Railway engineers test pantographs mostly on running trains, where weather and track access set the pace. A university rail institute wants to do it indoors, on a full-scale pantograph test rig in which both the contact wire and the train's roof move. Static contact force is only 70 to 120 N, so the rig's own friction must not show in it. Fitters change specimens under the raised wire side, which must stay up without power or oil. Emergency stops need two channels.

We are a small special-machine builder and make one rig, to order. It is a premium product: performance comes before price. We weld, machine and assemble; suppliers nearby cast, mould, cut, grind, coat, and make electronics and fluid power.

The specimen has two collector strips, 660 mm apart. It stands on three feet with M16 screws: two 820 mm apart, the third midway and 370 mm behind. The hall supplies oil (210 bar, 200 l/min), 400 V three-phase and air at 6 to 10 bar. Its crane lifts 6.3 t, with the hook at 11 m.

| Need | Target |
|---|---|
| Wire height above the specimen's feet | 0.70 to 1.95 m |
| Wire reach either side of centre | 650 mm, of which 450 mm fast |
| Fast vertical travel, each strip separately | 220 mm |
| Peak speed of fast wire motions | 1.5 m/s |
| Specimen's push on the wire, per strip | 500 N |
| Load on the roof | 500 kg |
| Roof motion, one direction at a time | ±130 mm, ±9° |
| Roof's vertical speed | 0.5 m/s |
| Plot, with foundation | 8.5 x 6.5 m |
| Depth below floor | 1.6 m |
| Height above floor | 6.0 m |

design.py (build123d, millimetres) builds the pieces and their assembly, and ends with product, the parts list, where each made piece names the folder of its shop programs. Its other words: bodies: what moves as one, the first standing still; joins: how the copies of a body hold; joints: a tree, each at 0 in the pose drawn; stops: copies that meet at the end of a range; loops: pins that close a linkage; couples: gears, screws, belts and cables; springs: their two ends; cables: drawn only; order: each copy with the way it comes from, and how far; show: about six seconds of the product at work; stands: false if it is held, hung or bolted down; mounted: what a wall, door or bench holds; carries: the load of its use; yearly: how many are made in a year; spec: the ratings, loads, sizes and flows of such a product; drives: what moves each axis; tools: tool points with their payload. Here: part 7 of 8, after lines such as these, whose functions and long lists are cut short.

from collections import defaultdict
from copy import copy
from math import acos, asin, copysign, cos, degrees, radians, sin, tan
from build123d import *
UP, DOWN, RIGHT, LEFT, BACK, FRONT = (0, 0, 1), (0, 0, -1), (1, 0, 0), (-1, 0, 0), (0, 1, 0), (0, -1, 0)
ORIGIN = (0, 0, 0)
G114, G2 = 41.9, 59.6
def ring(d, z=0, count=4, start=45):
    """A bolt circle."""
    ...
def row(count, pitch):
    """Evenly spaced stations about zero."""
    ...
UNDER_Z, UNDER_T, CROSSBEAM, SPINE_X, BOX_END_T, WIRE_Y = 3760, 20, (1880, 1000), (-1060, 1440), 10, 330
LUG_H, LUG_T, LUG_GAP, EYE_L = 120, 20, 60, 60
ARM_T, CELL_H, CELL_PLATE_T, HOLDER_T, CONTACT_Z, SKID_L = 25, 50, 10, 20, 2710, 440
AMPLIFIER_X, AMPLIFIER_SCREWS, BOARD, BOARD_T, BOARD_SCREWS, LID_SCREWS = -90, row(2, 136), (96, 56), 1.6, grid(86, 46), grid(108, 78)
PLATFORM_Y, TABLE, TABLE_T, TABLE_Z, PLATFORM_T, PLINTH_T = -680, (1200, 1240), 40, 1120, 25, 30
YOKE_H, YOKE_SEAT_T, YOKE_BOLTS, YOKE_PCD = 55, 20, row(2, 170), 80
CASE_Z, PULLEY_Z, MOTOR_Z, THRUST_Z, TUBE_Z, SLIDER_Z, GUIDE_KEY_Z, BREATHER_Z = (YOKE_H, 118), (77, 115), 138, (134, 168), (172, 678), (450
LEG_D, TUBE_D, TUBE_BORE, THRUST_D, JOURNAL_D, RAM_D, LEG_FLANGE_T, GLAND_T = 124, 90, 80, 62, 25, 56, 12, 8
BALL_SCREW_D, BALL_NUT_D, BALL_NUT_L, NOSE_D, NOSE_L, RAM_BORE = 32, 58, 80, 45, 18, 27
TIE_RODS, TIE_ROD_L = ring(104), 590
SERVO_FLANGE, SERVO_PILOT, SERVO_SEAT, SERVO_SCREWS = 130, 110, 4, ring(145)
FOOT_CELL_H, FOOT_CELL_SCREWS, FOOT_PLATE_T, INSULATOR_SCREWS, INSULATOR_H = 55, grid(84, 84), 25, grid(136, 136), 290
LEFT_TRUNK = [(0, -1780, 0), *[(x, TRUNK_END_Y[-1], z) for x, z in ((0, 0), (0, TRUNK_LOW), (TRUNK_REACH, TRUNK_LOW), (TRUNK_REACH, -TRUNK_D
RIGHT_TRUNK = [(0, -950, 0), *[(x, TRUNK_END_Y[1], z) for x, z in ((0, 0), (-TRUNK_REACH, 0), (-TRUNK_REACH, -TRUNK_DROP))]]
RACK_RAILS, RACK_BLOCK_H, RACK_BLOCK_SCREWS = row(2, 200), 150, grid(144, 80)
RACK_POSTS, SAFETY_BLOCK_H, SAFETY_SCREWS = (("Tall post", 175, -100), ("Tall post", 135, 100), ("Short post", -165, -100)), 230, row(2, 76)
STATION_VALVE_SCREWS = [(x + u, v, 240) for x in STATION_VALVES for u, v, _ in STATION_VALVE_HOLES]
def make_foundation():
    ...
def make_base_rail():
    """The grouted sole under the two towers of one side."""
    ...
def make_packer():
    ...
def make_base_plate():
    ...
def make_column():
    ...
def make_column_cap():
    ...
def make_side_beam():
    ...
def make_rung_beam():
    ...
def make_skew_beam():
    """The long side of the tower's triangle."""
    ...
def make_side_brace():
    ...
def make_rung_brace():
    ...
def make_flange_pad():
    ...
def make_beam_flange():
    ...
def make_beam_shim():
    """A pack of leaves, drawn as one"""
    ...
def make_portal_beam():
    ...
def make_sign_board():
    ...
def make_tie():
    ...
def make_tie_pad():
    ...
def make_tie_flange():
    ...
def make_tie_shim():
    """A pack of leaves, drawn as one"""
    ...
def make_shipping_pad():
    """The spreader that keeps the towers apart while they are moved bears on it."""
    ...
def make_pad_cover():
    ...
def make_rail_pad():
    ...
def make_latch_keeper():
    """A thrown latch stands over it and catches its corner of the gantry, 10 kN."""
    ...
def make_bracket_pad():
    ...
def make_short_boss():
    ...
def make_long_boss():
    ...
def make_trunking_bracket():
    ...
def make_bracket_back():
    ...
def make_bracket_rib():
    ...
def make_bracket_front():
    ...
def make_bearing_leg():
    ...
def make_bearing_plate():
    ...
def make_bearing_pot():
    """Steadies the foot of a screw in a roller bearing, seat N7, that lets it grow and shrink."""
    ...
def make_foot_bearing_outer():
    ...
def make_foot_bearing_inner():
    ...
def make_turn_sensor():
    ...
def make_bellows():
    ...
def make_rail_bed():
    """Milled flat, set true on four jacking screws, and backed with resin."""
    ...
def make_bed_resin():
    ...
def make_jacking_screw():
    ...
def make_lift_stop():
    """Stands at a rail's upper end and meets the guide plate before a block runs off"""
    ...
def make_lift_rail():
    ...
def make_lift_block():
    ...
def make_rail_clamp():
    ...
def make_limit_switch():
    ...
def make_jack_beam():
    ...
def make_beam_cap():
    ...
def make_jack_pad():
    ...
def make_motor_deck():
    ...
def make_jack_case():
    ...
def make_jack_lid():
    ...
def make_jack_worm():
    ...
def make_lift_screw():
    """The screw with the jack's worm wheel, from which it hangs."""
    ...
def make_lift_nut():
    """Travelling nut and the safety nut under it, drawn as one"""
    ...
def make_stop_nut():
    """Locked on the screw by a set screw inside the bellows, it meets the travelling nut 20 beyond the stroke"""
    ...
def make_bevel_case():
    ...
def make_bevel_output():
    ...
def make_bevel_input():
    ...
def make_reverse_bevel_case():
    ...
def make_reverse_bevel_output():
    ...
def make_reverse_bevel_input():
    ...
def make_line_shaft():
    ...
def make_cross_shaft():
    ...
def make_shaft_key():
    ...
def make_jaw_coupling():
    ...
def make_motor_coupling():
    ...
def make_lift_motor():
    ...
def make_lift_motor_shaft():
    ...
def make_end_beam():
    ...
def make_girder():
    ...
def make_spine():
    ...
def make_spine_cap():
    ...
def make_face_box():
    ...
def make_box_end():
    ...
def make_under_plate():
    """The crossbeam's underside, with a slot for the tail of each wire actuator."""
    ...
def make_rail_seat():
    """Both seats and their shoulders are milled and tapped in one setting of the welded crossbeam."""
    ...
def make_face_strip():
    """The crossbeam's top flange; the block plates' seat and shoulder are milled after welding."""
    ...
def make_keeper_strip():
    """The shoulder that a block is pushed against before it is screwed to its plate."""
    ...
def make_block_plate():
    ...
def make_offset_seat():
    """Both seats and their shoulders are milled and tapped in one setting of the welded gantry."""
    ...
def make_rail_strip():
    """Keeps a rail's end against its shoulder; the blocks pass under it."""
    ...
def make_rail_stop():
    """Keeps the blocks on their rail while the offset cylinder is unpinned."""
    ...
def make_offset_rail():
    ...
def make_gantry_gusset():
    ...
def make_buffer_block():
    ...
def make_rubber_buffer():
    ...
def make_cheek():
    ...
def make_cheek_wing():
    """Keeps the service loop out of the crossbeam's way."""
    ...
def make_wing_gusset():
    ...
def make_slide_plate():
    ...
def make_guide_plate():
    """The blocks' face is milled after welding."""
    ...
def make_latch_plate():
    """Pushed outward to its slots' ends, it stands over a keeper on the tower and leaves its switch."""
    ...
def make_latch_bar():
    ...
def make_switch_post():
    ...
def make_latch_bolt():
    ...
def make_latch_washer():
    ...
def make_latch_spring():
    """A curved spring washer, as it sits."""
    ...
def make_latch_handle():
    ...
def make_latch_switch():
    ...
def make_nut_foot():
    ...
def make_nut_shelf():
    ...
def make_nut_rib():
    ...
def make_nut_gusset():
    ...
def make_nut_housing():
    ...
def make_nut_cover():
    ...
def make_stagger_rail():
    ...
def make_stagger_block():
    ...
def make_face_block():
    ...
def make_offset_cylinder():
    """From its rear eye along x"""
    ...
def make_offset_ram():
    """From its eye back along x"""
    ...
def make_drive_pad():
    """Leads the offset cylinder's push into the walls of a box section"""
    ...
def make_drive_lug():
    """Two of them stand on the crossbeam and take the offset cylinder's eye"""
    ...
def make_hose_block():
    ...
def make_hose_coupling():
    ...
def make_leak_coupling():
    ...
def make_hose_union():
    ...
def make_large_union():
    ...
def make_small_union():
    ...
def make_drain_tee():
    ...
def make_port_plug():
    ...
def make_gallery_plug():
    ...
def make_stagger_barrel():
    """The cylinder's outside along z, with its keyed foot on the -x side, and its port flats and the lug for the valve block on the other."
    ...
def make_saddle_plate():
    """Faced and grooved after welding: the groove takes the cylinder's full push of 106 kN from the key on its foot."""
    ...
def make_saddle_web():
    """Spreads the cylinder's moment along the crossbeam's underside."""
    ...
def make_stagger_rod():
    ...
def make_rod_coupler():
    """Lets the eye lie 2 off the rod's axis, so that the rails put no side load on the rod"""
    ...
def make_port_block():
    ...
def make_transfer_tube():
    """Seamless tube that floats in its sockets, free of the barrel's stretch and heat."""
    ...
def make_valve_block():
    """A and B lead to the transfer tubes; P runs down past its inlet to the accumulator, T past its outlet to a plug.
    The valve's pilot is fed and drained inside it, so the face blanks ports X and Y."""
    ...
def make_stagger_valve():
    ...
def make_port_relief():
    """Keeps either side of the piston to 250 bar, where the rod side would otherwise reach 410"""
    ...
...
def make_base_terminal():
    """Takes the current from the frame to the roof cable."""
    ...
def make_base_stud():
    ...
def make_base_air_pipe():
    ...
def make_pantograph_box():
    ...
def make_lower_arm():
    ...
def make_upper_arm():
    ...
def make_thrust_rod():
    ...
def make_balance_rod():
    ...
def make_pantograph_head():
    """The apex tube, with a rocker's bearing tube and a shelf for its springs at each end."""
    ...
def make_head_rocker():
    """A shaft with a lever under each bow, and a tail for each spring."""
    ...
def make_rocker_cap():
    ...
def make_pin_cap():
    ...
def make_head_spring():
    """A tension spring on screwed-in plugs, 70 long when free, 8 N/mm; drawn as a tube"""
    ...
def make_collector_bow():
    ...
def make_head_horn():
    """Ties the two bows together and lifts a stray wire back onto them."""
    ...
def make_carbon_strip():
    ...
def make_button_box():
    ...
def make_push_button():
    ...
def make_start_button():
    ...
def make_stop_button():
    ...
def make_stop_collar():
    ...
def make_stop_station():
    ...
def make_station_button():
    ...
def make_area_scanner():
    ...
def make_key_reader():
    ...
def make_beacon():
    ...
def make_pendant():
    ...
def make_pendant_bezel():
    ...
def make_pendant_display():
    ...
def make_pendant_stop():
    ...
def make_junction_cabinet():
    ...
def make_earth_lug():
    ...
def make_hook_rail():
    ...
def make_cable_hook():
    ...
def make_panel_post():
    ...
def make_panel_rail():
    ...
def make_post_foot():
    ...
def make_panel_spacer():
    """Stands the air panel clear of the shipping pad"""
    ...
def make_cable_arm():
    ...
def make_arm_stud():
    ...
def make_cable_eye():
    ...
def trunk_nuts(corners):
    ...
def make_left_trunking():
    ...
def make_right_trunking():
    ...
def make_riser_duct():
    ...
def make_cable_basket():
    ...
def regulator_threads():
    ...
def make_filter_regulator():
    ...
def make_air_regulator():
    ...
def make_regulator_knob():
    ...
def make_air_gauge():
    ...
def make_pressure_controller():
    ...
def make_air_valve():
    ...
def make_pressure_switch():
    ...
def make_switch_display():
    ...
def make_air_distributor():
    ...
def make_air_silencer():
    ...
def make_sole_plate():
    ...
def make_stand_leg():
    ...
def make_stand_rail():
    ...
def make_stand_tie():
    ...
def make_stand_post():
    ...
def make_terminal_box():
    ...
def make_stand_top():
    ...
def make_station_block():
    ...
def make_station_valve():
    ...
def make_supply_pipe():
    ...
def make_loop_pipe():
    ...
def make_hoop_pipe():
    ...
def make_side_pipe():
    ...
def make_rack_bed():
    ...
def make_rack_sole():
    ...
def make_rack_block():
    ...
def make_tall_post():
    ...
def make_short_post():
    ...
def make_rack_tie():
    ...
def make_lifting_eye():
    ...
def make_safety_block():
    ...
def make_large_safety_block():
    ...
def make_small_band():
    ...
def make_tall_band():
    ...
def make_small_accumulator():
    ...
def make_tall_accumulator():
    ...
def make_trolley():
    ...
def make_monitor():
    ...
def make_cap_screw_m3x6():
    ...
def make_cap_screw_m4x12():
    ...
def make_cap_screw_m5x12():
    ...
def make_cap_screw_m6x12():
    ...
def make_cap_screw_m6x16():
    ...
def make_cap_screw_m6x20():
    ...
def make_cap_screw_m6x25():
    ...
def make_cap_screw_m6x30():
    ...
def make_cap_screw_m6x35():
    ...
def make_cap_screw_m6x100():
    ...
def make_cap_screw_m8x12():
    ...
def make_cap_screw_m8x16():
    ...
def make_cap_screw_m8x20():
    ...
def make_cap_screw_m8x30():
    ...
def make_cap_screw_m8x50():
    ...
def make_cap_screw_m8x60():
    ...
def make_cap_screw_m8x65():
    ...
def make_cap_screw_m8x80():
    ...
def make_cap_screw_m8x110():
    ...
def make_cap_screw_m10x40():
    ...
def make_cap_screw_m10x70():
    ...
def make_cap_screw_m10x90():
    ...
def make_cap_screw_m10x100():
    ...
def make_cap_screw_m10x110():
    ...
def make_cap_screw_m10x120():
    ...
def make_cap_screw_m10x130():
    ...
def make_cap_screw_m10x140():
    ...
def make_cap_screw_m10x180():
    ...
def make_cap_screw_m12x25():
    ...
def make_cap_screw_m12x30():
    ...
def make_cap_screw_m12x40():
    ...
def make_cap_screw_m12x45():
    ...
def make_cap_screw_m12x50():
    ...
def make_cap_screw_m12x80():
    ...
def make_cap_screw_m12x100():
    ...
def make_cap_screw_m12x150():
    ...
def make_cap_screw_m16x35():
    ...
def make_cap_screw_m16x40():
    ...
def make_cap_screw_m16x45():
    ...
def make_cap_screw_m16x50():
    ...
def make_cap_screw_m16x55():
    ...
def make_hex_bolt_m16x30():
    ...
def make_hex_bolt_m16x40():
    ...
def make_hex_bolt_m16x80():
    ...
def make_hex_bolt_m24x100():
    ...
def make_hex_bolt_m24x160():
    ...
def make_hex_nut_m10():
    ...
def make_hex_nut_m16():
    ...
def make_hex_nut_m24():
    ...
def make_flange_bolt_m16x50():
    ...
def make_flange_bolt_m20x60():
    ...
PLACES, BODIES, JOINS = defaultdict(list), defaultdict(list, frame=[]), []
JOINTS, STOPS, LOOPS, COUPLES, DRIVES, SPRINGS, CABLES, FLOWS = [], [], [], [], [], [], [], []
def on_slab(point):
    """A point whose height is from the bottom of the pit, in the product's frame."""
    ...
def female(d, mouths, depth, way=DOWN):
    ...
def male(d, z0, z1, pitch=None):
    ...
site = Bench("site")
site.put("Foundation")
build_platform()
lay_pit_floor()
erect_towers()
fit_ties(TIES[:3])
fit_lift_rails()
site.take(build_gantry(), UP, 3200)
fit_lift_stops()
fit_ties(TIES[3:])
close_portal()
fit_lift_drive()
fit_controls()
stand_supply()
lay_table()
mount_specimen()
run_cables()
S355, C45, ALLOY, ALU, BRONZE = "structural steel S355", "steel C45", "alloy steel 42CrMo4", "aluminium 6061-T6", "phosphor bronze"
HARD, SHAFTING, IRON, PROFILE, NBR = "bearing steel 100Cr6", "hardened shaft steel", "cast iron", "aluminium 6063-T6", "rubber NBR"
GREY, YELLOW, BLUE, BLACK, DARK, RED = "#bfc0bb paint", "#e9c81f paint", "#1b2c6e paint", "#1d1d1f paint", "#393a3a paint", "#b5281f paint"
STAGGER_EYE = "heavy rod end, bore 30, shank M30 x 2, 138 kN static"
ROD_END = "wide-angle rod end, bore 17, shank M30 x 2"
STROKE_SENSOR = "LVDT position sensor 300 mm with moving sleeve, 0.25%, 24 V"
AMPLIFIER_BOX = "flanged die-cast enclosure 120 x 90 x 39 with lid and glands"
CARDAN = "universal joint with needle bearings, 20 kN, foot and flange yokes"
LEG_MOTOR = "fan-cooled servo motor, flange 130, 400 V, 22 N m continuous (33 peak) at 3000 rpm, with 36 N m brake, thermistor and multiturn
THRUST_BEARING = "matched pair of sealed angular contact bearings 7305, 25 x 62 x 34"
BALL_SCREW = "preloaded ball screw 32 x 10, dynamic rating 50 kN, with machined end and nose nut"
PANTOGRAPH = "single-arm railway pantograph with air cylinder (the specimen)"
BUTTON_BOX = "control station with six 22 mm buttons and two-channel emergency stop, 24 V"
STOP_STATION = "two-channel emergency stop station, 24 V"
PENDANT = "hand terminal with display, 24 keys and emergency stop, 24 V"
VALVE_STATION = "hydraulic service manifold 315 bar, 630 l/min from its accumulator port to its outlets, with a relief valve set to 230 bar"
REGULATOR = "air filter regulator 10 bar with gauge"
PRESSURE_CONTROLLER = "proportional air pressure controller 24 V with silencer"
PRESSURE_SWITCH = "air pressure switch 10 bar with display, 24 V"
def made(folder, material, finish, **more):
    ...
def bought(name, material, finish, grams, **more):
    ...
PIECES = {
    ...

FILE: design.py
    "Port O-ring": {"bought": "ORING 16x2"},
    "Main O-ring": {"bought": "ORING 24x2"},
    "Stagger eye": bought(STAGGER_EYE, ALLOY, "blackened steel", 860, threads=male(30, -EYE_L, -EYE_L - 32)),
    "Stagger eye ball": bought(STAGGER_EYE, HARD, "chrome", 140),
    "Pivot bolt": bought("shoulder bolt 30 x 82 with M24 thread, class 12.9", ALLOY, "blackened steel", 760, threads=male(24, -82, -109)),
    "Pivot lug": made("pivot_lug", S355, YELLOW),
    "Rod end": bought(ROD_END, ALLOY, "blackened steel", 560, threads=male(30, -EYE_L, -EYE_L - 30)),
    "Rod end ball": bought(ROD_END, HARD, "chrome", 440),
    "Hip shim": bought("shim ring DIN 988 - 17 x 24, picked to fill the gap", "spring steel", "steel", 1.7),
    "Hip bolt": bought("fitted bolt DIN 609 - M16 x 125, class 10.9", ALLOY, "blackened steel", 255, threads=male(16, -99, -125)),
    "Clevis lug": made("clevis_lug", S355, BLACK),
    "Carriage top": made("carriage_top", S355, YELLOW),
    "Striker": made("striker", S355, YELLOW),
    "Carriage side": made("carriage_side", S355, YELLOW),
    "Carriage web": made("carriage_web", S355, YELLOW),
    "Actuator seat": made("actuator_seat", S355, YELLOW),
    "Wire barrel": made("wire_barrel", ALLOY, BLUE),
    "Bearing cap": made("bearing_cap", ALLOY, BLUE),
    "Pocket bush": made("pocket_bush", BRONZE, "bronze"),
    "Pocket jet": bought("screw-in restrictor M4 with a 0.25 orifice", "brass C360", "brass", 0.4, threads=male(4, 0, -4.5)),
    "Cap circlip": bought("internal circlip DIN 472 - 65 x 2.5", "spring steel", "blackened steel", 18, flexible=True),
    "Rod wiper": bought("low-pressure rod seal with wiper 45 x 65 x 10", NBR, "black rubber", 22),
    "Cap O-ring": {"bought": "ORING 54x2"},
    "Wire rod": made("wire_rod", ALLOY, "chrome"),
    "Tail flange": made("tail_flange", S355, BLUE),
    "Tail tube": made("tail_tube", S355, BLUE),
    "Tail lid": made("tail_lid", S355, BLUE),
    "LVDT": bought(STROKE_SENSOR, "stainless steel 304", "stainless steel", 480, threads=male(16, 0, -18)),
    "LVDT sleeve": bought(STROKE_SENSOR, ALU, "aluminium", 330),
    "Manifold": made("manifold", S355, DARK),
    "Relief valve": bought("cartridge relief valve M22 x 1.5, 350 bar, set to 230", C45, "zinc steel", 330, threads=male(22, 0, -14)),
    "Wire accumulator": bought("diaphragm accumulator 1.4 l, 330 bar", ALLOY, BLACK, 6500, threads=male(22, 0, -14) + male(16, 215, 233)),
    "Valve cap": bought("gas valve cap M16", "PP", "#b5283f plastic", 17, threads=female(16, [ORIGIN], 21, UP)),
    "Bearing filter": bought("in-line pressure filter 3 micron, 420 bar, M22 x 1.5 inlet, twin outlet on top", C45, RED, 1700, threads=male(22, 0, -14)),
    "Test point": bought("screw-on test coupling with M14 x 1.5 stud", C45, "zinc steel", 70, threads=male(14, 0, -10)),
    "Pressure sensor": bought("pressure transducer 400 bar, M14 x 1.5, 24 V", "stainless steel 304", "stainless steel", 120, threads=male(14, 0, -10)),
    "Guide block": made("guide_block", BRONZE, "bronze"),
    "Guide rod": made("guide_rod", SHAFTING, "chrome"),
    "Guide arm": made("guide_arm", "aluminium 7075-T6", "aluminium"),
    "Load cell": bought("fatigue-rated, moment-compensated load cell 2 kN with overload stops to 20 kN and accelerometer, M16 stud", "stainless steel 304", "stainless steel", 750, threads=male(16, 0, 48) + female(12, [(0, 0, -CELL_H)], 20, UP)),
    "Cell plate": made("cell_plate", "aluminium 7075-T6", "aluminium"),
    "Cell stop": made("cell_stop", ALU, "#6a6b69 paint"),
    "Bar holder": made("bar_holder", "aluminium 7075-T6", "aluminium"),
    "Contact bar": made("contact_bar", "copper", "copper"),
    "Amplifier box": bought(AMPLIFIER_BOX, "aluminium A380", "aluminium", 260, threads=female(3, [(u, v, 9) for u, v, _ in BOARD_SCREWS], 7) + female(4, [(u, v, 36) for u, v, _ in LID_SCREWS], 12)),
    "Amplifier lid": bought(AMPLIFIER_BOX, "aluminium A380", "aluminium", 85),
    "Amplifier board": made("amplifier_board", "FR4", "green plastic"),
    "Platform base": made("platform_base", S355, BLACK),
    "Pedestal": made("pedestal", S355, BLACK),
    "Yoke seat": made("yoke_seat", S355, BLACK),
    "Foot yoke": bought(CARDAN, C45, BLACK, 1300),
    "Joint cross": bought(CARDAN, HARD, "chrome", 390),
    "Leg yoke": bought(CARDAN, C45, BLACK, 1050, threads=female(8, ring(YOKE_PCD, -YOKE_H), 12, UP)),
    "Belt case": made("belt_case", ALU, BLACK),
    "Motor plate": made("motor_plate", ALU, BLACK),
    "Leg motor": bought(LEG_MOTOR, ALU, BLACK, 21000, threads=female(8, SERVO_SCREWS, 14, UP)),
    "Leg motor shaft": bought(LEG_MOTOR, C45, "steel", 780),
    "Belt pulley": bought("flanged timing pulley 28-8M-30 with keyed taper clamp bush, bore 22", C45, "blackened steel", 950),
    "Leg belt": bought("high-torque timing belt 512-8M-30", "rubber CR", "black rubber", 80),
    "Pulley key": bought("parallel key DIN 6885 A 6 x 6 x 28", C45, "steel", 8),
    "Thrust bearing outer": bought(THRUST_BEARING, HARD, "chrome", 290),
    "Thrust bearing inner": bought(THRUST_BEARING, HARD, "chrome", 170),
    "Bearing shim": bought("shim ring DIN 988 - 50 x 62, picked to fill the gap", "spring steel", "steel", 4),
    "Lock nut": bought("precision lock nut M25 x 1.5", C45, "blackened steel", 70, threads=[{**thread, "male": False} for thread in male(JOURNAL_D, 0, 12, 1.5)]),
    "Ball screw": bought(BALL_SCREW, HARD, "chrome", 3100, threads=male(JOURNAL_D, THRUST_Z[0] - 14, THRUST_Z[0] + 3, 1.5)),
    "Ball nut": bought(BALL_SCREW, HARD, "chrome", 1350, threads=male(NOSE_D, SLIDER_Z[0] + 2, SLIDER_Z[1] + NOSE_L)),
    "Ram slider": made("ram_slider", BRONZE, "bronze"),
    "Set screw": {"bought": "ISO4026 M6x12"},
    "Leg ram": made("leg_ram", SHAFTING, "chrome"),
    "Leg tube": made("leg_tube", S355, BLACK),
    "Guide key": made("guide_key", C45, "steel"),
    "Leg sensor": bought("inductive limit sensor M8, factor 1, range 2 mm, 24 V", "stainless steel 304", "stainless steel", 16, threads=male(8, 0, -4.5)),
    "Leg breather": bought("sintered breather plug M14 x 1.5", "brass C360", "brass", 22, threads=male(14, 0, -5)),
    "Leg foot": made("leg_foot", ALU, BLACK),
    "Leg collar": made("leg_collar", S355, BLACK),
    "Leg gland": made("leg_gland", BRONZE, "bronze"),
    "Ram wiper": bought("wiper ring 56 x 66 x 7", NBR, "black rubber", 9),
    "Buffer ring": bought("polyurethane end buffer 76 x 58 x 12, 95 Shore A", "TPU", "black rubber", 27),
    "Nut buffer": bought("polyurethane end buffer 66 x 37 x 12, 95 Shore A", "TPU", "black rubber", 34),
    "Tie rod": {"bought": f"ROD M10x{TIE_ROD_L}"},
    "Platform frame": made("platform_frame", S355, BLACK),
    "Corner stub": made("corner_stub", S355, BLACK),
    "Corner bracket": made("corner_bracket", S355, BLACK),
    "Table": made("table", ALU, "aluminium"),
    "Connector box": bought("connector box with keyed sockets, 400 V", "steel DC01", GREY, 4000),
    "Adapter beam": made("adapter_beam", ALU, "aluminium"),
    "Foot cell": bought("three-axis load cell 10 kN", ALU, "aluminium", 1200, threads=female(16, [(0, 0, FOOT_CELL_H)], 30)),
    "Insulator plate": made("insulator_plate", ALU, "aluminium"),
    "Weight tray": made("weight_tray", ALU, "aluminium"),
    "Trim weight": made("trim_weight", "mild steel S235", "#77726a paint"),
    "Bearer": made("bearer", PROFILE, "aluminium"),
    "Long stringer": made("long_stringer", PROFILE, "aluminium"),
    "Short stringer": made("short_stringer", PROFILE, "aluminium"),
    "Well knee": made("well_knee", PROFILE, "aluminium"),
    "Rivet nut": bought("knurled flush rivet nut M6", "mild steel S235", "zinc steel", 4, threads=female(6, [ORIGIN], 14)),
    "Floor leg": made("floor_leg", PROFILE, "aluminium"),
    "Step leg": made("step_leg", PROFILE, "aluminium"),
    "Wall plate": made("wall_plate", ALU, "aluminium"),
    "Wall shim": made("wall_shim", ALU, "aluminium"),
    "Floor plate": made("floor_plate", "aluminium 5052-H32", "aluminium"),
    "Step plate": made("step_plate", "aluminium 5052-H32", "aluminium"),
    "Floor tread": bought("chequer sheet 2/4, 2390 x 3800, trimmed on site", "aluminium 5052-H32", "aluminium", 36000),
    "Step tread": bought("chequer sheet 2/4, 2390 x 735, trimmed on site", "aluminium 5052-H32", "aluminium", 10000),
    "Kerb ring": made("kerb_ring", "aluminium 5052-H32", YELLOW),
    "Kerb post": made("kerb_post", PROFILE, YELLOW),
    "Insulator": bought("roof support insulator 25 kV", "bakelite", "#4a2a20 plastic", 6000, threads=female(16, [(0, 0, INSULATOR_H)], 35)),
    "Pantograph base": bought(PANTOGRAPH, S355, DARK, 70000, prop=True),
    "Base terminal": bought(PANTOGRAPH, "copper", "zinc steel", 620, prop=True),
    "Base stud": bought(PANTOGRAPH, "stainless steel 304", "stainless steel", 25, prop=True),
    "Base air pipe": bought(PANTOGRAPH, "stainless steel 304", "stainless steel", 150, prop=True),
    "Pantograph box": bought(PANTOGRAPH, "PC", "white plastic", 900, prop=True),
    "Lower arm": bought(PANTOGRAPH, S355, "#6a6b69 paint", 26000, prop=True),
    "Upper arm": bought(PANTOGRAPH, ALU, "#6a6b69 paint", 13000, prop=True),
    "Thrust rod": bought(PANTOGRAPH, S355, "#6a6b69 paint", 3000, prop=True),
    "Balance rod": bought(PANTOGRAPH, S355, "#6a6b69 paint", 1300, prop=True),
    "Pantograph head": bought(PANTOGRAPH, ALU, "aluminium", 11000, prop=True),
    "Head rocker": bought(PANTOGRAPH, ALU, "aluminium", 1100, prop=True),
    "Rocker cap": bought(PANTOGRAPH, "PA6", "black plastic", 35, prop=True),
    "Pin cap": bought(PANTOGRAPH, "PA6", "black plastic", 6, prop=True),
    "Head spring": bought(PANTOGRAPH, "spring steel", RED, 60),
    "Collector bow": bought(PANTOGRAPH, ALU, "aluminium", 2300, prop=True),
    "Head horn": bought(PANTOGRAPH, ALU, "aluminium", 350, prop=True),
    "Carbon strip": bought(PANTOGRAPH, "bakelite", "#2b2a29 plastic", 1500, prop=True),
    "Button box": bought(BUTTON_BOX, "PC", "#d8d8d0 plastic", 900),
    "Push button": bought(BUTTON_BOX, "PC", "#3a3a3a plastic", 11),
    "Start button": bought(BUTTON_BOX, "PC", "#2f9a4a plastic", 11),
    "Stop button": bought(BUTTON_BOX, "PC", "#c8202c plastic", 28),
    "Stop collar": bought(BUTTON_BOX, "PC", "#e9c81f plastic", 3),
    "Stop station": bought(STOP_STATION, "PC", "#e9c81f plastic", 240),
    "Station button": bought(STOP_STATION, "PC", "#c8202c plastic", 28),
    "Area scanner": bought("safety laser scanner, range 4 m, two channels, 24 V 7 W", ALU, YELLOW, 1200),
    "Key reader": bought("access key reader with display, 24 V", ALU, "aluminium", 400),
    "Beacon": bought("signal lamp 24 V 2 W on a foot", "PC", "black plastic", 220),
    "Pendant": bought(PENDANT, "ABS", "#4b4b48 plastic", 650),
    "Pendant bezel": bought(PENDANT, "ABS", "white plastic", 25),
    "Pendant display": bought(PENDANT, "acrylic", "#8db52a plastic", 3),
    "Pendant stop": bought(PENDANT, "PC", "#c8202c plastic", 9),
    "Junction cabinet": bought("wall cabinet 400 x 450 with isolator and plug panel, 400 V", "steel DC01", GREY, 18000),
    "Earth lug": bought("ring terminal M8 for 16 mm2, with contact washer", "copper", "zinc steel", 9),
    "Hook rail": made("hook_rail", S355, BLACK),
    "Cable hook": made("cable_hook", "stainless steel 304", "stainless steel"),
    "Panel post": made("panel_post", PROFILE, "aluminium"),
    "Panel rail": made("panel_rail", PROFILE, "aluminium"),
    "Post foot": bought("floor angle 60 x 60 for 40 x 40 building profile", ALU, "aluminium", 95),
    "Panel spacer": made("panel_spacer", ALU, "aluminium"),
    "Cable arm": made("cable_arm", PROFILE, "aluminium"),
    "Arm stud": {"bought": "ROD M8x30"},
    "Cable eye": bought("cable hanger ring 70 mm with M6 stud", "stainless steel 304", "stainless steel", 110, threads=male(6, 0, -20)),
    "Left trunking": bought("galvanised trunking 75 x 75 with bends and a tee, 4.9 m", "galvanised steel DX51D", "zinc steel", 17000, threads=female(6, trunk_nuts(LEFT_TRUNK), 8, UP)),
    "Right trunking": bought("galvanised trunking 75 x 75 with bends, 3.5 m", "galvanised steel DX51D", "zinc steel", 12000, threads=female(6, trunk_nuts(RIGHT_TRUNK), 8, UP)),
    "Riser duct": made("riser_duct", PROFILE, "aluminium"),
    "Cable basket": bought("wire cable basket 100 x 80 x 1400 with plug panel", "mild steel S235", "zinc steel", 1600),
    "Filter regulator": bought(REGULATOR, ALU, "white paint", 1300, threads=regulator_threads()),
    "Air regulator": bought(REGULATOR, ALU, "white paint", 700, threads=regulator_threads()),
    "Regulator knob": bought(REGULATOR, "PA6", "black plastic", 90, threads=male(30, 0, -10)),
    "Air gauge": bought("pressure gauge 50 mm, 10 bar, M14 x 1.5", "PA6", "black plastic", 60, threads=male(14, 0, -9)),
    "Pressure controller": bought(PRESSURE_CONTROLLER, ALU, "white paint", 1100),
    "Air valve": bought("3/2 solenoid dump valve, 24 V 4 W", ALU, DARK, 700),
    "Pressure switch": bought(PRESSURE_SWITCH, "PBT-GF30", "black plastic", 230),
    "Switch display": bought(PRESSURE_SWITCH, "acrylic", "#8fb4ff plastic", 4),
    "Air distributor": bought("air distributor block with four push-in ports", ALU, "aluminium", 650),
    "Air silencer": bought(PRESSURE_CONTROLLER, "PA6", "black plastic", 70),
    "Sole plate": made("sole_plate", S355, BLUE),
    "Stand leg": made("stand_leg", S355, BLUE),
    "Stand rail": made("stand_rail", S355, BLUE),
    "Stand tie": made("stand_tie", S355, BLUE),
    "Stand post": made("stand_post", S355, BLUE),
    "Terminal box": bought("terminal box 300 x 540 for the valve station, 24 V", "steel DC01", GREY, 9000),
    "Stand top": made("stand_top", S355, BLUE),
    "Station block": bought(VALVE_STATION, "ductile iron", BLACK, 240000, threads=female(22, [(0, 0, 240)], 16) + female(8, STATION_VALVE_SCREWS, 24)),
    "Station valve": bought("pilot-operated solenoid valve 315 bar, 24 V 30 W", IRON, BLUE, 6000),
    "Supply pipe": made("supply_pipe", "stainless steel 304", "stainless steel"),
    "Loop pipe": made("loop_pipe", "stainless steel 304", "stainless steel"),
    "Hoop pipe": made("hoop_pipe", "stainless steel 304", "stainless steel"),
    "Side pipe": made("side_pipe", "stainless steel 304", "stainless steel"),
    "Rack bed": made("rack_bed", S355, BLUE),
    "Rack sole": made("rack_sole", S355, BLUE),
    "Rack block": bought("flanged line manifold 330 bar for an accumulator safety block", "ductile iron", BLACK, 19000, threads=female(10, [(u, 0, RACK_BLOCK_H) for u in SAFETY_SCREWS], 20)),
    "Tall post": made("tall_post", S355, BLUE),
    "Short post": made("short_post", S355, BLUE),
    "Rack tie": made("rack_tie", S355, BLUE),
    "Lifting eye": made("lifting_eye", S355, "#6e1f2c paint"),
    "Safety block": bought("accumulator safety block DN 20, 330 bar, with hand dump valve and relief set to 230", C45, "zinc steel", 9000, threads=male(G114, SAFETY_BLOCK_H, SAFETY_BLOCK_H + 22)),
    "Large safety block": bought("accumulator safety block DN 32, 330 bar, with hand dump valve and relief set to 230", C45, "zinc steel", 11000, threads=male(G2, SAFETY_BLOCK_H, SAFETY_BLOCK_H + 22)),
    "Small band": bought("rubber-lined accumulator band clamp 160", "mild steel S235", "zinc steel", 700),
    "Tall band": bought("rubber-lined accumulator band clamp 225", "mild steel S235", "zinc steel", 840),
    "Small accumulator": bought("bladder accumulator 5 l, 330 bar, port G 1 1/4", ALLOY, BLUE, 15000, threads=female(G114, [ORIGIN], 28, UP)),
    "Tall accumulator": bought("bladder accumulator 50 l, 330 bar, port G 2, 900 l/min", ALLOY, BLUE, 120000, threads=female(G2, [ORIGIN], 28, UP)),
    "Trolley": bought("profile trolley 760 x 400 with two shelves", ALU, "aluminium", 22000),
    "Monitor": bought("monitor 27 inch on its foot", "ABS", "black plastic", 7000),
    "Cap screw M3x6": {"bought": "ISO4762 M3x6"},
    "Cap screw M4x12": {"bought": "ISO4762 M4x12"},
    "Cap screw M5x12": {"bought": "ISO4762 M5x12"},
    "Cap screw M6x12": {"bought": "ISO4762 M6x12"},
    "Cap screw M6x16": {"bought": "ISO4762 M6x16"},
    "Cap screw M6x20": {"bought": "ISO4762 M6x20"},
    "Cap screw M6x25": {"bought": "ISO4762 M6x25"},
    "Cap screw M6x30": {"bought": "ISO4762 M6x30"},
    "Cap screw M6x35": {"bought": "ISO4762 M6x35"},
    "Cap screw M6x100": {"bought": "ISO4762 M6x100"},
    "Cap screw M8x12": {"bought": "ISO4762 M8x12"},
    "Cap screw M8x16": {"bought": "ISO4762 M8x16"},
    "Cap screw M8x20": {"bought": "ISO4762 M8x20"},
    "Cap screw M8x30": {"bought": "ISO4762 M8x30"},
    "Cap screw M8x50": {"bought": "ISO4762 M8x50"},
    "Cap screw M8x60": {"bought": "ISO4762 M8x60"},
    "Cap screw M8x65": {"bought": "ISO4762 M8x65"},
    "Cap screw M8x80": {"bought": "ISO4762 M8x80"},
    "Cap screw M8x110": {"bought": "ISO4762 M8x110"},
    "Cap screw M10x40": {"bought": "ISO4762 M10x40"},
    "Cap screw M10x70": {"bought": "ISO4762 M10x70"},
    "Cap screw M10x90": {"bought": "ISO4762 M10x90"},
    "Cap screw M10x100": {"bought": "ISO4762 M10x100"},
    "Cap screw M10x110": {"bought": "ISO4762 M10x110"},
    "Cap screw M10x120": {"bought": "ISO4762 M10x120"},
    "Cap screw M10x130": {"bought": "ISO4762 M10x130"},
    "Cap screw M10x140": {"bought": "ISO4762 M10x140"},
    "Cap screw M10x180": {"bought": "ISO4762 M10x180"},
    "Cap screw M12x25": {"bought": "ISO4762 M12x25"},
    "Cap screw M12x30": {"bought": "ISO4762 M12x30"},
    "Cap screw M12x40": {"bought": "ISO4762 M12x40"},
    "Cap screw M12x45": {"bought": "ISO4762 M12x45"},
    "Cap screw M12x50": {"bought": "ISO4762 M12x50"},
    "Cap screw M12x80": {"bought": "ISO4762 M12x80"},
    "Cap screw M12x100": {"bought": "ISO4762 M12x100"},
    "Cap screw M12x150": {"bought": "ISO4762 M12x150"},
    "Cap screw M16x35": {"bought": "ISO4762 M16x35"},
    "Cap screw M16x40": {"bought": "ISO4762 M16x40"},
    "Cap screw M16x45": {"bought": "ISO4762 M16x45"},
    "Cap screw M16x50": {"bought": "ISO4762 M16x50"},
    "Cap screw M16x55": {"bought": "ISO4762 M16x55"},
    "Hex bolt M16x30": {"bought": "ISO4017 M16x30"},
    "Hex bolt M16x40": {"bought": "ISO4017 M16x40"},
    "Hex bolt M16x80": {"bought": "ISO4017 M16x80"},
    "Hex bolt M24x100": {"bought": "ISO4017 M24x100"},
    "Hex bolt M24x160": {"bought": "ISO4017 M24x160"},
    "Hex nut M10": {"bought": "ISO4032 M10"},
    "Hex nut M16": {"bought": "ISO4032 M16"},
    "Hex nut M24": {"bought": "ISO4032 M24"},
    "Flange bolt M16x50": bought("hexagon flange bolt DIN 6921 - M16 x 50, class 10.9", ALLOY, "zinc steel", 125, threads=male(16, -12, -50)),
    "Flange bolt M20x60": bought("hexagon flange bolt DIN 6921 - M20 x 60, class 10.9", ALLOY, "zinc steel", 240, threads=male(20, -14, -60)),
}


def copies(name, piece):
    return [place * piece for place in PLACES[name]]


if __name__ == "__main__":
    assembly = Compound(children=[
        *copies("Foundation", make_foundation()),  # Foundation
        *copies("Base rail", make_base_rail()),  # Base rail
        *copies("Packer", make_packer()),  # Packer
        *copies("Base plate", make_base_plate()),  # Base plate
        *copies("Column", make_column()),  # Column
        *copies("Column cap", make_column_cap()),  # Column cap
        *copies("Side beam", make_side_beam()),  # Side beam
        *copies("Rung beam", make_rung_beam()),  # Rung beam
        *copies("Skew beam", make_skew_beam()),  # Skew beam
        *copies("Side brace", make_side_brace()),  # Side brace
        *copies("Rung brace", make_rung_brace()),  # Rung brace
        *copies("Flange pad", make_flange_pad()),  # Flange pad
        *copies("Beam flange", make_beam_flange()),  # Beam flange
        *copies("Beam shim", make_beam_shim()),  # Beam shim
        *copies("Portal beam", make_portal_beam()),  # Portal beam
        *copies("Sign board", make_sign_board()),  # Sign board
        *copies("Tie", make_tie()),  # Tie
        *copies("Tie pad", make_tie_pad()),  # Tie pad
        *copies("Tie flange", make_tie_flange()),  # Tie flange
        *copies("Tie shim", make_tie_shim()),  # Tie shim
        *copies("Shipping pad", make_shipping_pad()),  # Shipping pad
        *copies("Pad cover", make_pad_cover()),  # Pad cover
        *copies("Rail pad", make_rail_pad()),  # Rail pad
        *copies("Latch keeper", make_latch_keeper()),  # Latch keeper
        *copies("Bracket pad", make_bracket_pad()),  # Bracket pad
        *copies("Short boss", make_short_boss()),  # Short boss
        *copies("Long boss", make_long_boss()),  # Long boss
        *copies("Trunking bracket", make_trunking_bracket()),  # Trunking bracket
        *copies("Bracket back", make_bracket_back()),  # Bracket back
        *copies("Bracket rib", make_bracket_rib()),  # Bracket rib
        *copies("Bracket front", make_bracket_front()),  # Bracket front
        *copies("Bearing leg", make_bearing_leg()),  # Bearing leg
        *copies("Bearing plate", make_bearing_plate()),  # Bearing plate
        *copies("Bearing pot", make_bearing_pot()),  # Bearing pot
        *copies("Foot bearing outer", make_foot_bearing_outer()),  # Foot bearing outer
        *copies("Foot bearing inner", make_foot_bearing_inner()),  # Foot bearing inner
        *copies("Turn sensor", make_turn_sensor()),  # Turn sensor
        *copies("Bellows", make_bellows()),  # Bellows
        *copies("Rail bed", make_rail_bed()),  # Rail bed
        *copies("Bed resin", make_bed_resin()),  # Bed resin
        *copies("Jacking screw", make_jacking_screw()),  # Jacking screw
        *copies("Lift stop", make_lift_stop()),  # Lift stop
        *copies("Lift rail", make_lift_rail()),  # Lift rail
        *copies("Lift block", make_lift_block()),  # Lift block
        *copies("Rail clamp", make_rail_clamp()),  # Rail clamp
        *copies("Limit switch", make_limit_switch()),  # Limit switch
        *copies("Jack beam", make_jack_beam()),  # Jack beam
        *copies("Beam cap", make_beam_cap()),  # Beam cap
        *copies("Jack pad", make_jack_pad()),  # Jack pad
        *copies("Motor deck", make_motor_deck()),  # Motor deck
        *copies("Jack case", make_jack_case()),  # Jack case
        *copies("Jack lid", make_jack_lid()),  # Jack lid
        *copies("Jack worm", make_jack_worm()),  # Jack worm
        *copies("Lift screw", make_lift_screw()),  # Lift screw
        *copies("Lift nut", make_lift_nut()),  # Lift nut
        *copies("Stop nut", make_stop_nut()),  # Stop nut
        *copies("Bevel case", make_bevel_case()),  # Bevel case
        *copies("Bevel output", make_bevel_output()),  # Bevel output
        *copies("Bevel input", make_bevel_input()),  # Bevel input
        *copies("Reverse bevel case", make_reverse_bevel_case()),  # Reverse bevel case
        *copies("Reverse bevel output", make_reverse_bevel_output()),  # Reverse bevel output
        *copies("Reverse bevel input", make_reverse_bevel_input()),  # Reverse bevel input
        *copies("Line shaft", make_line_shaft()),  # Line shaft
        *copies("Cross shaft", make_cross_shaft()),  # Cross shaft
        *copies("Shaft key", make_shaft_key()),  # Shaft key
        *copies("Jaw coupling", make_jaw_coupling()),  # Jaw coupling
        *copies("Motor coupling", make_motor_coupling()),  # Motor coupling
        *copies("Lift motor", make_lift_motor()),  # Lift motor
        *copies("Lift motor shaft", make_lift_motor_shaft()),  # Lift motor shaft
        *copies("End beam", make_end_beam()),  # End beam
        *copies("Girder", make_girder()),  # Girder
        *copies("Spine", make_spine()),  # Spine
        *copies("Spine cap", make_spine_cap()),  # Spine cap
        *copies("Face box", make_face_box()),  # Face box
        *copies("Box end", make_box_end()),  # Box end
        *copies("Under plate", make_under_plate()),  # Under plate
        *copies("Rail seat", make_rail_seat()),  # Rail seat
        *copies("Face strip", make_face_strip()),  # Face strip
        *copies("Keeper strip", make_keeper_strip()),  # Keeper strip
        *copies("Block plate", make_block_plate()),  # Block plate
        *copies("Offset seat", make_offset_seat()),  # Offset seat
        *copies("Rail strip", make_rail_strip()),  # Rail strip
        *copies("Rail stop", make_rail_stop()),  # Rail stop
        *copies("Offset rail", make_offset_rail()),  # Offset rail
        *copies("Gantry gusset", make_gantry_gusset()),  # Gantry gusset
        *copies("Buffer block", make_buffer_block()),  # Buffer block
        *copies("Rubber buffer", make_rubber_buffer()),  # Rubber buffer
        *copies("Cheek", make_cheek()),  # Cheek
        *copies("Cheek wing", make_cheek_wing()),  # Cheek wing
        *copies("Wing gusset", make_wing_gusset()),  # Wing gusset
        *copies("Slide plate", make_slide_plate()),  # Slide plate
        *copies("Guide plate", make_guide_plate()),  # Guide plate
        *copies("Latch plate", make_latch_plate()),  # Latch plate
        *copies("Latch bar", make_latch_bar()),  # Latch bar
        *copies("Switch post", make_switch_post()),  # Switch post
        *copies("Latch bolt", make_latch_bolt()),  # Latch bolt
        *copies("Latch washer", make_latch_washer()),  # Latch washer

        *copies("Latch spring", make_latch_spring()),  # Latch spring
        *copies("Latch handle", make_latch_handle()),  # Latch handle
        *copies("Latch switch", make_latch_switch()),  # Latch switch
        *copies("Nut foot", make_nut_foot()),  # Nut foot
        *copies("Nut shelf", make_nut_shelf()),  # Nut shelf
        *copies("Nut rib", make_nut_rib()),  # Nut rib
        *copies("Nut gusset", make_nut_gusset()),  # Nut gusset
        *copies("Nut housing", make_nut_housing()),  # Nut housing
        *copies("Nut cover", make_nut_cover()),  # Nut cover
        *copies("Stagger rail", make_stagger_rail()),  # Stagger rail
        *copies("Stagger block", make_stagger_block()),  # Stagger block
        *copies("Face block", make_face_block()),  # Face block
        *copies("Offset cylinder", make_offset_cylinder()),  # Offset cylinder
        *copies("Offset ram", make_offset_ram()),  # Offset ram
        *copies("Drive pad", make_drive_pad()),  # Drive pad
        *copies("Drive lug", make_drive_lug()),  # Drive lug
        *copies("Hose block", make_hose_block()),  # Hose block
        *copies("Hose coupling", make_hose_coupling()),  # Hose coupling
        *copies("Leak coupling", make_leak_coupling()),  # Leak coupling
        *copies("Hose union", make_hose_union()),  # Hose union
        *copies("Large union", make_large_union()),  # Large union
        *copies("Small union", make_small_union()),  # Small union
        *copies("Drain tee", make_drain_tee()),  # Drain tee
        *copies("Port plug", make_port_plug()),  # Port plug
        *copies("Gallery plug", make_gallery_plug()),  # Gallery plug
        *copies("Stagger barrel", make_stagger_barrel()),  # Stagger barrel
        *copies("Saddle plate", make_saddle_plate()),  # Saddle plate
        *copies("Saddle web", make_saddle_web()),  # Saddle web
        *copies("Stagger rod", make_stagger_rod()),  # Stagger rod
        *copies("Rod coupler", make_rod_coupler()),  # Rod coupler
        *copies("Port block", make_port_block()),  # Port block
        *copies("Transfer tube", make_transfer_tube()),  # Transfer tube
        *copies("Valve block", make_valve_block()),  # Valve block
        *copies("Stagger valve", make_stagger_valve()),  # Stagger valve
        *copies("Port relief", make_port_relief()),  # Port relief
        *copies("Bottle adapter", make_bottle_adapter()),  # Bottle adapter
        *copies("Bottle stay", make_bottle_stay()),  # Bottle stay
        *copies("Servo valve", make_servo_valve()),  # Servo valve
        *copies("Stagger accumulator", make_stagger_accumulator()),  # Stagger accumulator
        *copies("Read head", make_read_head()),  # Read head
        *copies("Quill O-ring", make_quill_o_ring()),  # Quill O-ring
        *copies("Port O-ring", make_port_o_ring()),  # Port O-ring
        *copies("Main O-ring", make_main_o_ring()),  # Main O-ring
        *copies("Stagger eye", make_stagger_eye()),  # Stagger eye
        *copies("Stagger eye ball", make_stagger_eye_ball()),  # Stagger eye ball
        *copies("Pivot bolt", make_pivot_bolt()),  # Pivot bolt
        *copies("Pivot lug", make_pivot_lug()),  # Pivot lug
        *copies("Rod end", make_rod_end()),  # Rod end
        *copies("Rod end ball", make_rod_end_ball()),  # Rod end ball
        *copies("Hip shim", make_hip_shim()),  # Hip shim
        *copies("Hip bolt", make_hip_bolt()),  # Hip bolt
        *copies("Clevis lug", make_clevis_lug()),  # Clevis lug
        *copies("Carriage top", make_carriage_top()),  # Carriage top
        *copies("Striker", make_striker()),  # Striker
        *copies("Carriage side", make_carriage_side()),  # Carriage side
        *copies("Carriage web", make_carriage_web()),  # Carriage web
        *copies("Actuator seat", make_actuator_seat()),  # Actuator seat
        *copies("Wire barrel", make_wire_barrel()),  # Wire barrel
        *copies("Bearing cap", make_bearing_cap()),  # Bearing cap
        *copies("Pocket bush", make_pocket_bush()),  # Pocket bush
        *copies("Pocket jet", make_pocket_jet()),  # Pocket jet
        *copies("Cap circlip", make_cap_circlip()),  # Cap circlip
        *copies("Rod wiper", make_rod_wiper()),  # Rod wiper
        *copies("Cap O-ring", make_cap_o_ring()),  # Cap O-ring
        *copies("Wire rod", make_wire_rod()),  # Wire rod
        *copies("Tail flange", make_tail_flange()),  # Tail flange
        *copies("Tail tube", make_tail_tube()),  # Tail tube
        *copies("Tail lid", make_tail_lid()),  # Tail lid
        *copies("LVDT", make_lvdt()),  # LVDT
        *copies("LVDT sleeve", make_lvdt_sleeve()),  # LVDT sleeve
        *copies("Manifold", make_manifold()),  # Manifold
        *copies("Relief valve", make_relief_valve()),  # Relief valve
        *copies("Wire accumulator", make_wire_accumulator()),  # Wire accumulator
        *copies("Valve cap", make_valve_cap()),  # Valve cap
        *copies("Bearing filter", make_bearing_filter()),  # Bearing filter
        *copies("Test point", make_test_point()),  # Test point
        *copies("Pressure sensor", make_pressure_sensor()),  # Pressure sensor
        *copies("Guide block", make_guide_block()),  # Guide block
        *copies("Guide rod", make_guide_rod()),  # Guide rod
        *copies("Guide arm", make_guide_arm()),  # Guide arm
        *copies("Load cell", make_load_cell()),  # Load cell
        *copies("Cell plate", make_cell_plate()),  # Cell plate
        *copies("Cell stop", make_cell_stop()),  # Cell stop
        *copies("Bar holder", make_bar_holder()),  # Bar holder
        *copies("Contact bar", make_contact_bar()),  # Contact bar
        *copies("Amplifier box", make_amplifier_box()),  # Amplifier box
        *copies("Amplifier lid", make_amplifier_lid()),  # Amplifier lid
        *copies("Amplifier board", make_amplifier_board()),  # Amplifier board
        *copies("Platform base", make_platform_base()),  # Platform base
        *copies("Pedestal", make_pedestal()),  # Pedestal
        *copies("Yoke seat", make_yoke_seat()),  # Yoke seat
        *copies("Foot yoke", make_foot_yoke()),  # Foot yoke
        *copies("Joint cross", make_joint_cross()),  # Joint cross
        *copies("Leg yoke", make_leg_yoke()),  # Leg yoke
        *copies("Belt case", make_belt_case()),  # Belt case
        *copies("Motor plate", make_motor_plate()),  # Motor plate
        *copies("Leg motor", make_leg_motor()),  # Leg motor
        *copies("Leg motor shaft", make_leg_motor_shaft()),  # Leg motor shaft
        *copies("Belt pulley", make_belt_pulley()),  # Belt pulley
        *copies("Leg belt", make_leg_belt()),  # Leg belt
        *copies("Pulley key", make_pulley_key()),  # Pulley key
        *copies("Thrust bearing outer", make_thrust_bearing_outer()),  # Thrust bearing outer
        *copies("Thrust bearing inner", make_thrust_bearing_inner()),  # Thrust bearing inner
        *copies("Bearing shim", make_bearing_shim()),  # Bearing shim
        *copies("Lock nut", make_lock_nut()),  # Lock nut
        *copies("Ball screw", make_ball_screw()),  # Ball screw
        *copies("Ball nut", make_ball_nut()),  # Ball nut
        *copies("Ram slider", make_ram_slider()),  # Ram slider
        *copies("Set screw", make_set_screw()),  # Set screw
        *copies("Leg ram", make_leg_ram()),  # Leg ram
        *copies("Leg tube", make_leg_tube()),  # Leg tube
        *copies("Guide key", make_guide_key()),  # Guide key
        *copies("Leg sensor", make_leg_sensor()),  # Leg sensor
        *copies("Leg breather", make_leg_breather()),  # Leg breather
        *copies("Leg foot", make_leg_foot()),  # Leg foot
        *copies("Leg collar", make_leg_collar()),  # Leg collar
        *copies("Leg gland", make_leg_gland()),  # Leg gland
        *copies("Ram wiper", make_ram_wiper()),  # Ram wiper
        *copies("Buffer ring", make_buffer_ring()),  # Buffer ring
        *copies("Nut buffer", make_nut_buffer()),  # Nut buffer
        *copies("Tie rod", make_tie_rod()),  # Tie rod
        *copies("Platform frame", make_platform_frame()),  # Platform frame
        *copies("Corner stub", make_corner_stub()),  # Corner stub
        *copies("Corner bracket", make_corner_bracket()),  # Corner bracket
        *copies("Table", make_table()),  # Table
        *copies("Connector box", make_connector_box()),  # Connector box
        *copies("Adapter beam", make_adapter_beam()),  # Adapter beam
        *copies("Foot cell", make_foot_cell()),  # Foot cell
        *copies("Insulator plate", make_insulator_plate()),  # Insulator plate
        *copies("Weight tray", make_weight_tray()),  # Weight tray
        *copies("Trim weight", make_trim_weight()),  # Trim weight
        *copies("Bearer", make_bearer()),  # Bearer
        *copies("Long stringer", make_long_stringer()),  # Long stringer
        *copies("Short stringer", make_short_stringer()),  # Short stringer
        *copies("Well knee", make_well_knee()),  # Well knee
        *copies("Rivet nut", make_rivet_nut()),  # Rivet nut
        *copies("Floor leg", make_floor_leg()),  # Floor leg
        *copies("Step leg", make_step_leg()),  # Step leg
        *copies("Wall plate", make_wall_plate()),  # Wall plate
        *copies("Wall shim", make_wall_shim()),  # Wall shim
        *copies("Floor plate", make_floor_plate()),  # Floor plate
        *copies("Step plate", make_step_plate()),  # Step plate
        *copies("Floor tread", make_floor_tread()),  # Floor tread
        *copies("Step tread", make_step_tread()),  # Step tread
        *copies("Kerb ring", make_kerb_ring()),  # Kerb ring
        *copies("Kerb post", make_kerb_post()),  # Kerb post
        *copies("Insulator", make_insulator()),  # Insulator
        *copies("Pantograph base", make_pantograph_base()),  # Pantograph base
        *copies("Base terminal", make_base_terminal()),  # Base terminal
        *copies("Base stud", make_base_stud()),  # Base stud
        *copies("Base air pipe", make_base_air_pipe()),  # Base air pipe
        *copies("Pantograph box", make_pantograph_box()),  # Pantograph box
        *copies("Lower arm", make_lower_arm()),  # Lower arm
        *copies("Upper arm", make_upper_arm()),  # Upper arm
        *copies("Thrust rod", make_thrust_rod()),  # Thrust rod
        *copies("Balance rod", make_balance_rod()),  # Balance rod
        *copies("Pantograph head", make_pantograph_head()),  # Pantograph head
        *copies("Head rocker", make_head_rocker()),  # Head rocker
        *copies("Rocker cap", make_rocker_cap()),  # Rocker cap
        *copies("Pin cap", make_pin_cap()),  # Pin cap
        *copies("Head spring", make_head_spring()),  # Head spring
        *copies("Collector bow", make_collector_bow()),  # Collector bow
        *copies("Head horn", make_head_horn()),  # Head horn
        *copies("Carbon strip", make_carbon_strip()),  # Carbon strip
        *copies("Button box", make_button_box()),  # Button box
        *copies("Push button", make_push_button()),  # Push button
        *copies("Start button", make_start_button()),  # Start button
        *copies("Stop button", make_stop_button()),  # Stop button
        *copies("Stop collar", make_stop_collar()),  # Stop collar
        *copies("Stop station", make_stop_station()),  # Stop station
        *copies("Station button", make_station_button()),  # Station button
        *copies("Area scanner", make_area_scanner()),  # Area scanner
        *copies("Key reader", make_key_reader()),  # Key reader
        *copies("Beacon", make_beacon()),  # Beacon
        *copies("Pendant", make_pendant()),  # Pendant
        *copies("Pendant bezel", make_pendant_bezel()),  # Pendant bezel
        *copies("Pendant display", make_pendant_display()),  # Pendant display
        *copies("Pendant stop", make_pendant_stop()),  # Pendant stop
        *copies("Junction cabinet", make_junction_cabinet()),  # Junction cabinet
        *copies("Earth lug", make_earth_lug()),  # Earth lug
        *copies("Hook rail", make_hook_rail()),  # Hook rail
        *copies("Cable hook", make_cable_hook()),  # Cable hook
        *copies("Panel post", make_panel_post()),  # Panel post
        *copies("Panel rail", make_panel_rail()),  # Panel rail
        *copies("Post foot", make_post_foot()),  # Post foot
        *copies("Panel spacer", make_panel_spacer()),  # Panel spacer
        *copies("Cable arm", make_cable_arm()),  # Cable arm
        *copies("Arm stud", make_arm_stud()),  # Arm stud
        *copies("Cable eye", make_cable_eye()),  # Cable eye
        *copies("Left trunking", make_left_trunking()),  # Left trunking
        *copies("Right trunking", make_right_trunking()),  # Right trunking
        *copies("Riser duct", make_riser_duct()),  # Riser duct
        *copies("Cable basket", make_cable_basket()),  # Cable basket
        *copies("Filter regulator", make_filter_regulator()),  # Filter regulator
        *copies("Air regulator", make_air_regulator()),  # Air regulator
        *copies("Regulator knob", make_regulator_knob()),  # Regulator knob
        *copies("Air gauge", make_air_gauge()),  # Air gauge
        *copies("Pressure controller", make_pressure_controller()),  # Pressure controller
        *copies("Air valve", make_air_valve()),  # Air valve
        *copies("Pressure switch", make_pressure_switch()),  # Pressure switch
        *copies("Switch display", make_switch_display()),  # Switch display
        *copies("Air distributor", make_air_distributor()),  # Air distributor
        *copies("Air silencer", make_air_silencer()),  # Air silencer
        *copies("Sole plate", make_sole_plate()),  # Sole plate
        *copies("Stand leg", make_stand_leg()),  # Stand leg
        *copies("Stand rail", make_stand_rail()),  # Stand rail
        *copies("Stand tie", make_stand_tie()),  # Stand tie
        *copies("Stand post", make_stand_post()),  # Stand post
        *copies("Terminal box", make_terminal_box()),  # Terminal box
        *copies("Stand top", make_stand_top()),  # Stand top
        *copies("Station block", make_station_block()),  # Station block
        *copies("Station valve", make_station_valve()),  # Station valve
        *copies("Supply pipe", make_supply_pipe()),  # Supply pipe
        *copies("Loop pipe", make_loop_pipe()),  # Loop pipe
        *copies("Hoop pipe", make_hoop_pipe()),  # Hoop pipe
        *copies("Side pipe", make_side_pipe()),  # Side pipe
        *copies("Rack bed", make_rack_bed()),  # Rack bed
        *copies("Rack sole", make_rack_sole()),  # Rack sole
        *copies("Rack block", make_rack_block()),  # Rack block
        *copies("Tall post", make_tall_post()),  # Tall post
        *copies("Short post", make_short_post()),  # Short post
        *copies("Rack tie", make_rack_tie()),  # Rack tie
        *copies("Lifting eye", make_lifting_eye()),  # Lifting eye
        *copies("Safety block", make_safety_block()),  # Safety block
        *copies("Large safety block", make_large_safety_block()),  # Large safety block
        *copies("Small band", make_small_band()),  # Small band
        *copies("Tall band", make_tall_band()),  # Tall band
        *copies("Small accumulator", make_small_accumulator()),  # Small accumulator
        *copies("Tall accumulator", make_tall_accumulator()),  # Tall accumulator
        *copies("Trolley", make_trolley()),  # Trolley
        *copies("Monitor", make_monitor()),  # Monitor
        *copies("Cap screw M3x6", make_cap_screw_m3x6()),  # Cap screw M3x6
        *copies("Cap screw M4x12", make_cap_screw_m4x12()),  # Cap screw M4x12
        *copies("Cap screw M5x12", make_cap_screw_m5x12()),  # Cap screw M5x12
        *copies("Cap screw M6x12", make_cap_screw_m6x12()),  # Cap screw M6x12
        *copies("Cap screw M6x16", make_cap_screw_m6x16()),  # Cap screw M6x16
        *copies("Cap screw M6x20", make_cap_screw_m6x20()),  # Cap screw M6x20
        *copies("Cap screw M6x25", make_cap_screw_m6x25()),  # Cap screw M6x25
        *copies("Cap screw M6x30", make_cap_screw_m6x30()),  # Cap screw M6x30
        *copies("Cap screw M6x35", make_cap_screw_m6x35()),  # Cap screw M6x35
        *copies("Cap screw M6x100", make_cap_screw_m6x100()),  # Cap screw M6x100
        *copies("Cap screw M8x12", make_cap_screw_m8x12()),  # Cap screw M8x12
        *copies("Cap screw M8x16", make_cap_screw_m8x16()),  # Cap screw M8x16
        *copies("Cap screw M8x20", make_cap_screw_m8x20()),  # Cap screw M8x20
        *copies("Cap screw M8x30", make_cap_screw_m8x30()),  # Cap screw M8x30
        *copies("Cap screw M8x50", make_cap_screw_m8x50()),  # Cap screw M8x50
        *copies("Cap screw M8x60", make_cap_screw_m8x60()),  # Cap screw M8x60
        *copies("Cap screw M8x65", make_cap_screw_m8x65()),  # Cap screw M8x65
        *copies("Cap screw M8x80", make_cap_screw_m8x80()),  # Cap screw M8x80
        *copies("Cap screw M8x110", make_cap_screw_m8x110()),  # Cap screw M8x110
        *copies("Cap screw M10x40", make_cap_screw_m10x40()),  # Cap screw M10x40
        *copies("Cap screw M10x70", make_cap_screw_m10x70()),  # Cap screw M10x70
        *copies("Cap screw M10x90", make_cap_screw_m10x90()),  # Cap screw M10x90
        *copies("Cap screw M10x100", make_cap_screw_m10x100()),  # Cap screw M10x100
        *copies("Cap screw M10x110", make_cap_screw_m10x110()),  # Cap screw M10x110
        *copies("Cap screw M10x120", make_cap_screw_m10x120()),  # Cap screw M10x120
        *copies("Cap screw M10x130", make_cap_screw_m10x130()),  # Cap screw M10x130
        *copies("Cap screw M10x140", make_cap_screw_m10x140()),  # Cap screw M10x140
        *copies("Cap screw M10x180", make_cap_screw_m10x180()),  # Cap screw M10x180
        *copies("Cap screw M12x25", make_cap_screw_m12x25()),  # Cap screw M12x25
        *copies("Cap screw M12x30", make_cap_screw_m12x30()),  # Cap screw M12x30
        *copies("Cap screw M12x40", make_cap_screw_m12x40()),  # Cap screw M12x40
        *copies("Cap screw M12x45", make_cap_screw_m12x45()),  # Cap screw M12x45
        *copies("Cap screw M12x50", make_cap_screw_m12x50()),  # Cap screw M12x50
        *copies("Cap screw M12x80", make_cap_screw_m12x80()),  # Cap screw M12x80
        *copies("Cap screw M12x100", make_cap_screw_m12x100()),  # Cap screw M12x100
        *copies("Cap screw M12x150", make_cap_screw_m12x150()),  # Cap screw M12x150
        *copies("Cap screw M16x35", make_cap_screw_m16x35()),  # Cap screw M16x35
        *copies("Cap screw M16x40", make_cap_screw_m16x40()),  # Cap screw M16x40
        *copies("Cap screw M16x45", make_cap_screw_m16x45()),  # Cap screw M16x45
        *copies("Cap screw M16x50", make_cap_screw_m16x50()),  # Cap screw M16x50
        *copies("Cap screw M16x55", make_cap_screw_m16x55()),  # Cap screw M16x55
        *copies("Hex bolt M16x30", make_hex_bolt_m16x30()),  # Hex bolt M16x30
        *copies("Hex bolt M16x40", make_hex_bolt_m16x40()),  # Hex bolt M16x40
        *copies("Hex bolt M16x80", make_hex_bolt_m16x80()),  # Hex bolt M16x80
        *copies("Hex bolt M24x100", make_hex_bolt_m24x100()),  # Hex bolt M24x100
        *copies("Hex bolt M24x160", make_hex_bolt_m24x160()),  # Hex bolt M24x160
        *copies("Hex nut M10", make_hex_nut_m10()),  # Hex nut M10
        *copies("Hex nut M16", make_hex_nut_m16()),  # Hex nut M16
        *copies("Hex nut M24", make_hex_nut_m24()),  # Hex nut M24
        *copies("Flange bolt M16x50", make_flange_bolt_m16x50()),  # Flange bolt M16x50
        *copies("Flange bolt M20x60", make_flange_bolt_m20x60()),  # Flange bolt M20x60
    ])


def pose(lift=0, offset=0, stagger=0, wire=0, pantograph=0, legs=(0,) * 6):
    return {"lift": lift, "offset": offset, "stagger": stagger, "front wire": wire, "rear wire": wire, "pantograph": pantograph,
            **{f"leg {n}": travel for n, travel in enumerate(legs, 1)}}


product = {
    "name": "Full-scale pantograph test rig",
    "yearly": 1,
    "pieces": PIECES,
    "bodies": BODIES,
    "joins": JOINS,  # screws are class 10.9, and all threads on gantry, carriage, legs and platform take medium threadlocker
    "joints": JOINTS,
    "stops": STOPS,
    "loops": LOOPS,
    "couples": COUPLES,  # the lift's train is listed from the gantry back to its motor, along one of its four branches
    "drives": DRIVES,
    "springs": SPRINGS,  # the bellows, banded at both ends, only fold with the lift and carry nothing
    "tools": [{"on": "Table-1", "at": on_slab((0, PLATFORM_Y, TABLE_Z)), "payload_kg": 500},
              *[{"on": f"Contact bar-{n}", "at": on_slab((0, y, CONTACT_Z)), "payload_kg": 50} for n, y in enumerate(row(2, 2 * WIRE_Y), 1)]],
